**Hand-over after the visit to the cable contractor**

The customer runs cable trays, pipe clamps and switch boxes along outside walls at inland sites. He wants a short length of strut channel: a rail fixed by its back, with fittings bolted on anywhere between its fixings, without drilling or welding on site.

**Quantity and price.** 400,000 pieces a year. It is a middle-priced product. He will pay for long service but compares piece prices.

**Room.** The rail may stand no more than 25 mm off its support and must fit a bay 270 mm long. A piece may weigh 380 g at most, so that one person can lift a carton of 50.

**Fixings.** His frames offer five points in line, 50 mm apart, for M10 or M12 rods with 24 mm washers. He uses any two of them. A rod can be 6 mm out of place along the line.

**Fittings.** The rail must take the 41 mm strut system of BS 6946 and MFMA-4, which is 41.3 mm wide outside. Its channel nuts are 34 to 35 mm long, 20 mm wide and up to 9 mm thick, with a spring behind. A nut enters lengthwise, turns a quarter and must stop there on its two square corners; the other two are rounded. Its toothed grooves grip two edges 22 mm apart, 7 mm behind the plane on which the flat fittings lie.

**Loads.** 900 N hanging between the two end fixings, possibly all on one nut, with no lasting bend. Nut bolts are tightened to 20 Nm, and the nut must still refit afterwards.

**Surroundings.** Rain and sun, no sea air. Cut or scratched places must not need touching up. Installers earth the rail with a lug at a free fixing point and will not scrape off paint.

**Our works.** We make metal sections. Each run can have only one shape of hole tool, and there is no labour for welding or hand work on single pieces.

## Design

**What the rail has to survive**

Two loads matter.

The hanging load bends the whole rail between its end fixings. I rate the rail at 1,000 N to leave something over the 900 N asked.

The nut bolt squeezes the rail's edges between nut and fitting. At 20 Nm an M10 bolt pulls about 20 / (0.2 × 0.010) = 10,000 N, or 5,000 N on each edge. That is ten times what the hanging load puts there, so the edges set the thickness. I rate the bolt at 25 Nm, which is 12,500 N.

**How deep a rail fits in 25 mm**

The common 41 mm deep strut is stiffer but breaks the 25 mm limit. The shallow 21 mm section fits, provided a nut can still turn in it.

Counting from the plane of the fittings, the lips reach 7 mm in, 12 mm stays free, and the web takes 2 mm. A 9 mm nut pushed past the lips leaves 3 mm for its compressed spring.

Going to the full 25 mm would add steel that bending does not need. With M12 rods at the outer ends of the end slots the span is 216 mm, more than the 212 mm that the frames can reach. With 1,000 N in the middle, the moment is 1,000 × 216 / 4 = 54,000 Nmm. Through a slot the second moment is about 9,570 mm⁴ and the far fibre is 10.8 mm away, so the stress is 61 MPa. The strip's proof stress is 515 MPa.

**Edges that a toothed nut can grip**

Each wall turns in at a right angle to a crown, and the crown turns again to an upright lip that points back at the web. The crown is flat over 3.55 mm between its two bends. The lip stands 9.55 mm in from the side, which gives a mouth of 22.2 mm. A 20 mm nut enters with 1.1 mm to spare on each side.

The walls are 37.3 mm apart inside. A turned nut 35 mm long fits between them. Even the 34 mm nut measures 39.4 mm across its square corners, so those corners strike the walls and stop it.

The fittings lie on the two flat crowns, which stand in one plane with their middles 31.75 mm apart.

**Why 2 mm strip**

On a round curl the nut would press on the lip 3.4 mm inboard of the crown. At 20 Nm the moment on each curl would be 5,000 × 3.4 = 17,000 Nmm.

Annealed strip 2 mm thick at 205 MPa resists 205 × 2² / 4 = 205 Nmm per millimetre of length when fully yielded. It would need 83 mm of lip to hold the moment, and the nut is 20 mm wide. Neither the spread of the load along the rail nor the hardness gained in forming is shown to close a fourfold gap.

So the crown is flat, the lip stands upright on it, and the strip is quarter-hard, with a proof stress of 515 MPa. Bent to a 1 mm inside radius, the lip has its middle 2 mm from the flat, and the moment takes 5,000 × 2 / 515 = 19 mm of lip at 20 Nm. At 25 Nm it takes 24 mm, so the load must spread 2 mm past the nut on each side. This has to be tried at the rated 25 Nm. The spread is not shown yet, and unless it is worked out and the trial bears it out, the rating must drop to the 20 Nm asked.

The outer fibre of these bends stretches by about 2 / (2 × 2) = 50%. Quarter-hard strip is sure of only about 12% in a tensile test. A tight bend can stretch further than a test piece does, but the strip may crack there, and the rolls may cost more. The rail must not be annealed afterwards, because that would take away the hardness the lips rely on.

- **1.5 mm strip** would see 1.8 times the bending stress in the lip, where there is no margin to give away.
- **2.5 mm strip** in the same outline weighs about 420 g a piece and misses the 380 g limit.
- **2 mm strip** gives 347 g.

**Metal that can be cut and scratched**

Galvanised steel is cheaper. However, slots and ends cut from coated strip are bare, and the nut's teeth cut through the zinc each time a fitting is moved. Paint has the same fault and also insulates the earthing lug.

I choose stainless steel 304, uncoated, so a scratch exposes the same metal. Grade 316 resists salt better but costs more, and these sites have no sea air.

**Slots for rods that are out of place**

A round 14 mm hole lets an M12 rod move only 1 mm either way. A slot 28 mm long and 14 mm wide allows 8 mm either way, against the 6 mm asked. One continuous slot would allow more but would cut the web in two. Five slots at 50 mm pitch match the frames and leave 22 mm of web between neighbours.

The web is flat over 33.3 mm, so a 24 mm washer seats fully across it, with 5 mm of bearing on each side of the slot.

The end bridges are 8 mm at the front and 4 mm at the back, which makes the rail 240 mm long. With a rod 6 mm out toward the back end, the washer's rim comes level with the cut end. At the full 8 mm it overhangs by 2 mm.

**Rolling 96 km a year**

400,000 pieces of 240 mm make 96 km of section. On a press brake each piece needs several strokes, and the tool has little room to work inside a 22.2 mm mouth between upright lips. Roll forming at about 12 m a minute needs about 133 hours of running, so a set of rolls pays.

- **Strip:** coil of one thickness, quarter-hard for the upright lip instead of annealed. The section's centreline is 98 mm long. The strip is slit slightly narrower, because it stretches in the bends.
- **Slots:** punched while the strip is flat, five to each 240 mm of feed, with one punch shape. Their sides stay 9.6 mm from the start of the corner bends, so rolling does not pull them out of shape.
- **Rolling:** lips first, then crowns, then walls. The section is symmetric, which helps it run straight. Inside radii are 2 mm at the web, no tighter than the strip thickness, and 1 mm on both sides of the crown.
- **Cutting:** a travelling shear cuts between two groups of slots, never closer than 4 mm, or two thicknesses.
- **Finish:** pieces are tumbled to remove burrs, then degreased and passivated. The open ends let them drain.

**What is bought and how it goes up**

Only the coil is bought. Nuts, washers, rods and fittings are sold separately, and the rail needs no assembly at the works.

On site the web is fixed loosely, aligned and tightened. Nuts are then put in and turned, and the fittings are laid across the crowns. Their bolts are tightened last, once both lips stand in the grooves.

**Check against the brief**

- **Depth, 25 mm:** met, 21 mm.
- **Bay, 270 mm:** met, 240 mm.
- **Mass, 380 g:** met, 347 g.
- **Fixings at 50 mm, 6 mm out:** met, with 8 mm either way for M12 and 9 mm for M10.
- **System nuts and fittings:** met on width, turning room and fitting plane. The spring of a 9 mm nut must close to 3 mm, which is to be tested. A nut cannot sit where a fixing's head fills the channel.
- **900 N hanging, no lasting bend:** to be tested. Overall bending is low, at 61 MPa even under 1,000 N. I estimate about 125 MPa in the crown with 1,000 N on one nut. Where a washer's rim crosses a slot edge, small spots may pass the proof stress and bed in. These figures are for a pull straight away from the web; the sideways load on a rail fixed to a wall is to be tested too.
- **20 Nm on the nut bolt:** to be tested. The sum asks for 19 mm of lip under a 20 mm nut, which leaves almost nothing over, and it counts the lip's bend as fully yielded. The lips may stay slightly sunk, and the test must show that a nut still refits. Otherwise the lip needs a shorter lever or stronger strip, and either makes cracks in the bends more likely.
- **No touching up:** met, since there is no coating. Life outdoors is to be tested.
- **Earthing without scraping:** met, as the lug bolts to bare metal through a free slot. Contact resistance is to be tested.
- **400,000 a year, one hole tool, no welding or hand work:** met.
- **Middle price:** not costed. Coil, rolls and scrap have to be priced per piece before the rolls are ordered.

After the lips and their bends, the weakest detail is the 4 mm back bridge. A push of 100 N square to the web at its middle, taken across the 14 mm slot width, gives 100 × 14 / 4 = 350 Nmm on a section modulus of 2.7 mm³, about 130 MPa. It is enough for handling, but nothing should be hung from it.

The lips hold up release: I will not order rolls until folded samples show no cracks in the bends and a nut refits after the torque test on them. If the bends crack, their radius must grow. At 2 mm inside, the lip's lever becomes 3 mm and 20 Nm asks for 29 mm of lip, so the lip would have to be redrawn as well.

design.py (build123d, millimetres) builds the pieces and their assembly, and ends with product, the parts list, where each made piece names the folder of its shop programs. Its other words: order: each copy with the way it comes from, and how far; stands: false if it is held, hung or bolted down; mounted: what a wall, door or bench holds; carries: the load of its use; yearly: how many are made in a year; spec: the ratings, loads, sizes and flows of such a product; tools: tool points with their payload.

FILE: design.py
from build123d import *


# 41 x 21 strut in the 2 mm gauge; the mouth and lips take the channel nut of BS 6946 and MFMA-4.
WIDTH = 41.3
HEIGHT = 21
MOUTH = 22.2
THICKNESS = 2
CORNER_RADIUS = 2  # inside, between web and wall
CROWN_RADIUS = 1  # inside, on both sides of the flat crown
LIP_DEPTH = 7  # from the plane of the fittings to the lip's edge

# One central row of slots for M12 rods and anchors.
SLOT_COUNT = 5
SLOT_LENGTH = 28
SLOT_WIDTH = 14
SLOT_PITCH = 50
FRONT_BRIDGE = 8  # web between the cut end and the nearest slot
BACK_BRIDGE = 4

# Ratings, with the web bolted at its two end slots under plain M12 washers
WORKING_LOAD = 1000  # newtons, on one channel nut or shared among several
BOLT_TORQUE = 25  # newton metres at most on a channel nut's M10 or M12 bolt

LENGTH = FRONT_BRIDGE + (SLOT_COUNT - 1) * SLOT_PITCH + SLOT_LENGTH + BACK_BRIDGE
CORNER_OUTSIDE = CORNER_RADIUS + THICKNESS
CROWN_OUTSIDE = CROWN_RADIUS + THICKNESS
# Straight parts left between and after the two bends of each edge.
CROWN_FLAT = (WIDTH - MOUTH) / 2 - 2 * CROWN_OUTSIDE
LIP_LENGTH = LIP_DEPTH - CROWN_OUTSIDE
SLOT_CENTRES = [FRONT_BRIDGE + SLOT_LENGTH / 2 + i * SLOT_PITCH for i in range(SLOT_COUNT)]


def make_channel():
    """Roll-formed quarter-hard strip, web up, running along +y from its front end."""
    with BuildPart() as channel:
        # Half of the section: web, wall, crown and lip, thickened inward and mirrored.
        with BuildSketch(Plane.XZ):
            with BuildLine():
                wall_foot = (WIDTH / 2, CROWN_OUTSIDE)
                FilletPolyline((0, HEIGHT), (WIDTH / 2, HEIGHT), wall_foot, radius=CORNER_OUTSIDE)
                wall_bend = JernArc(wall_foot, tangent=(0, -1), radius=CROWN_OUTSIDE, arc_size=-90)
                crown = PolarLine(wall_bend @ 1, CROWN_FLAT, angle=180)
                lip_bend = JernArc(crown @ 1, tangent=(-1, 0), radius=CROWN_OUTSIDE, arc_size=-90)
                PolarLine(lip_bend @ 1, LIP_LENGTH, angle=90)
                offset(amount=THICKNESS, side=Side.LEFT)
            make_face()
            mirror(about=Plane.YZ)
        extrude(amount=LENGTH, dir=(0, 1, 0))

        # Slots through the web.
        with BuildSketch(Plane.XY.offset(HEIGHT)):
            with Locations([(0, y) for y in SLOT_CENTRES]):
                SlotOverall(SLOT_LENGTH, SLOT_WIDTH, rotation=90)
        extrude(amount=-THICKNESS, mode=Mode.SUBTRACT)
    return channel.part


if __name__ == "__main__":
    assembly = Compound(children=[
        Location((0, -LENGTH / 2, 0)) * make_channel(),  # Channel-1
    ])

product = {
    "name": "Slotted stainless strut channel 41 x 21",
    "yearly": 400000,
    "pieces": {
        "Channel": {"folder": "channel", "material": "stainless steel 304", "finish": "stainless steel"},
    },
    "order": [{"put": ["Channel-1"]}],
    "carries": [{"on": ["Channel-1"], "newtons": WORKING_LOAD}],
    # In use its web is bolted to a ceiling, wall or hanger; the fixings are sold apart.
    "stands": False,
    "mounted": ["Channel-1"],
    "spec": {
        "size": [WIDTH, LENGTH, HEIGHT],
        "grams": 347,
        "use": "outdoor",
        "mates": [["Channel-1", "strut"]],
        "bolt_newton_metres": BOLT_TORQUE,
        # One channel nut at mid-span pulls on both lips.
        "loads": [{"on": "Channel-1", "newtons": WORKING_LOAD, "way": [0, 0, -1], "at": [0, 0, LIP_DEPTH]}],
        "swap": {"pull": [0, 0, -1], "grip": "Channel-1", "live": False, "tools": True},
    },
}
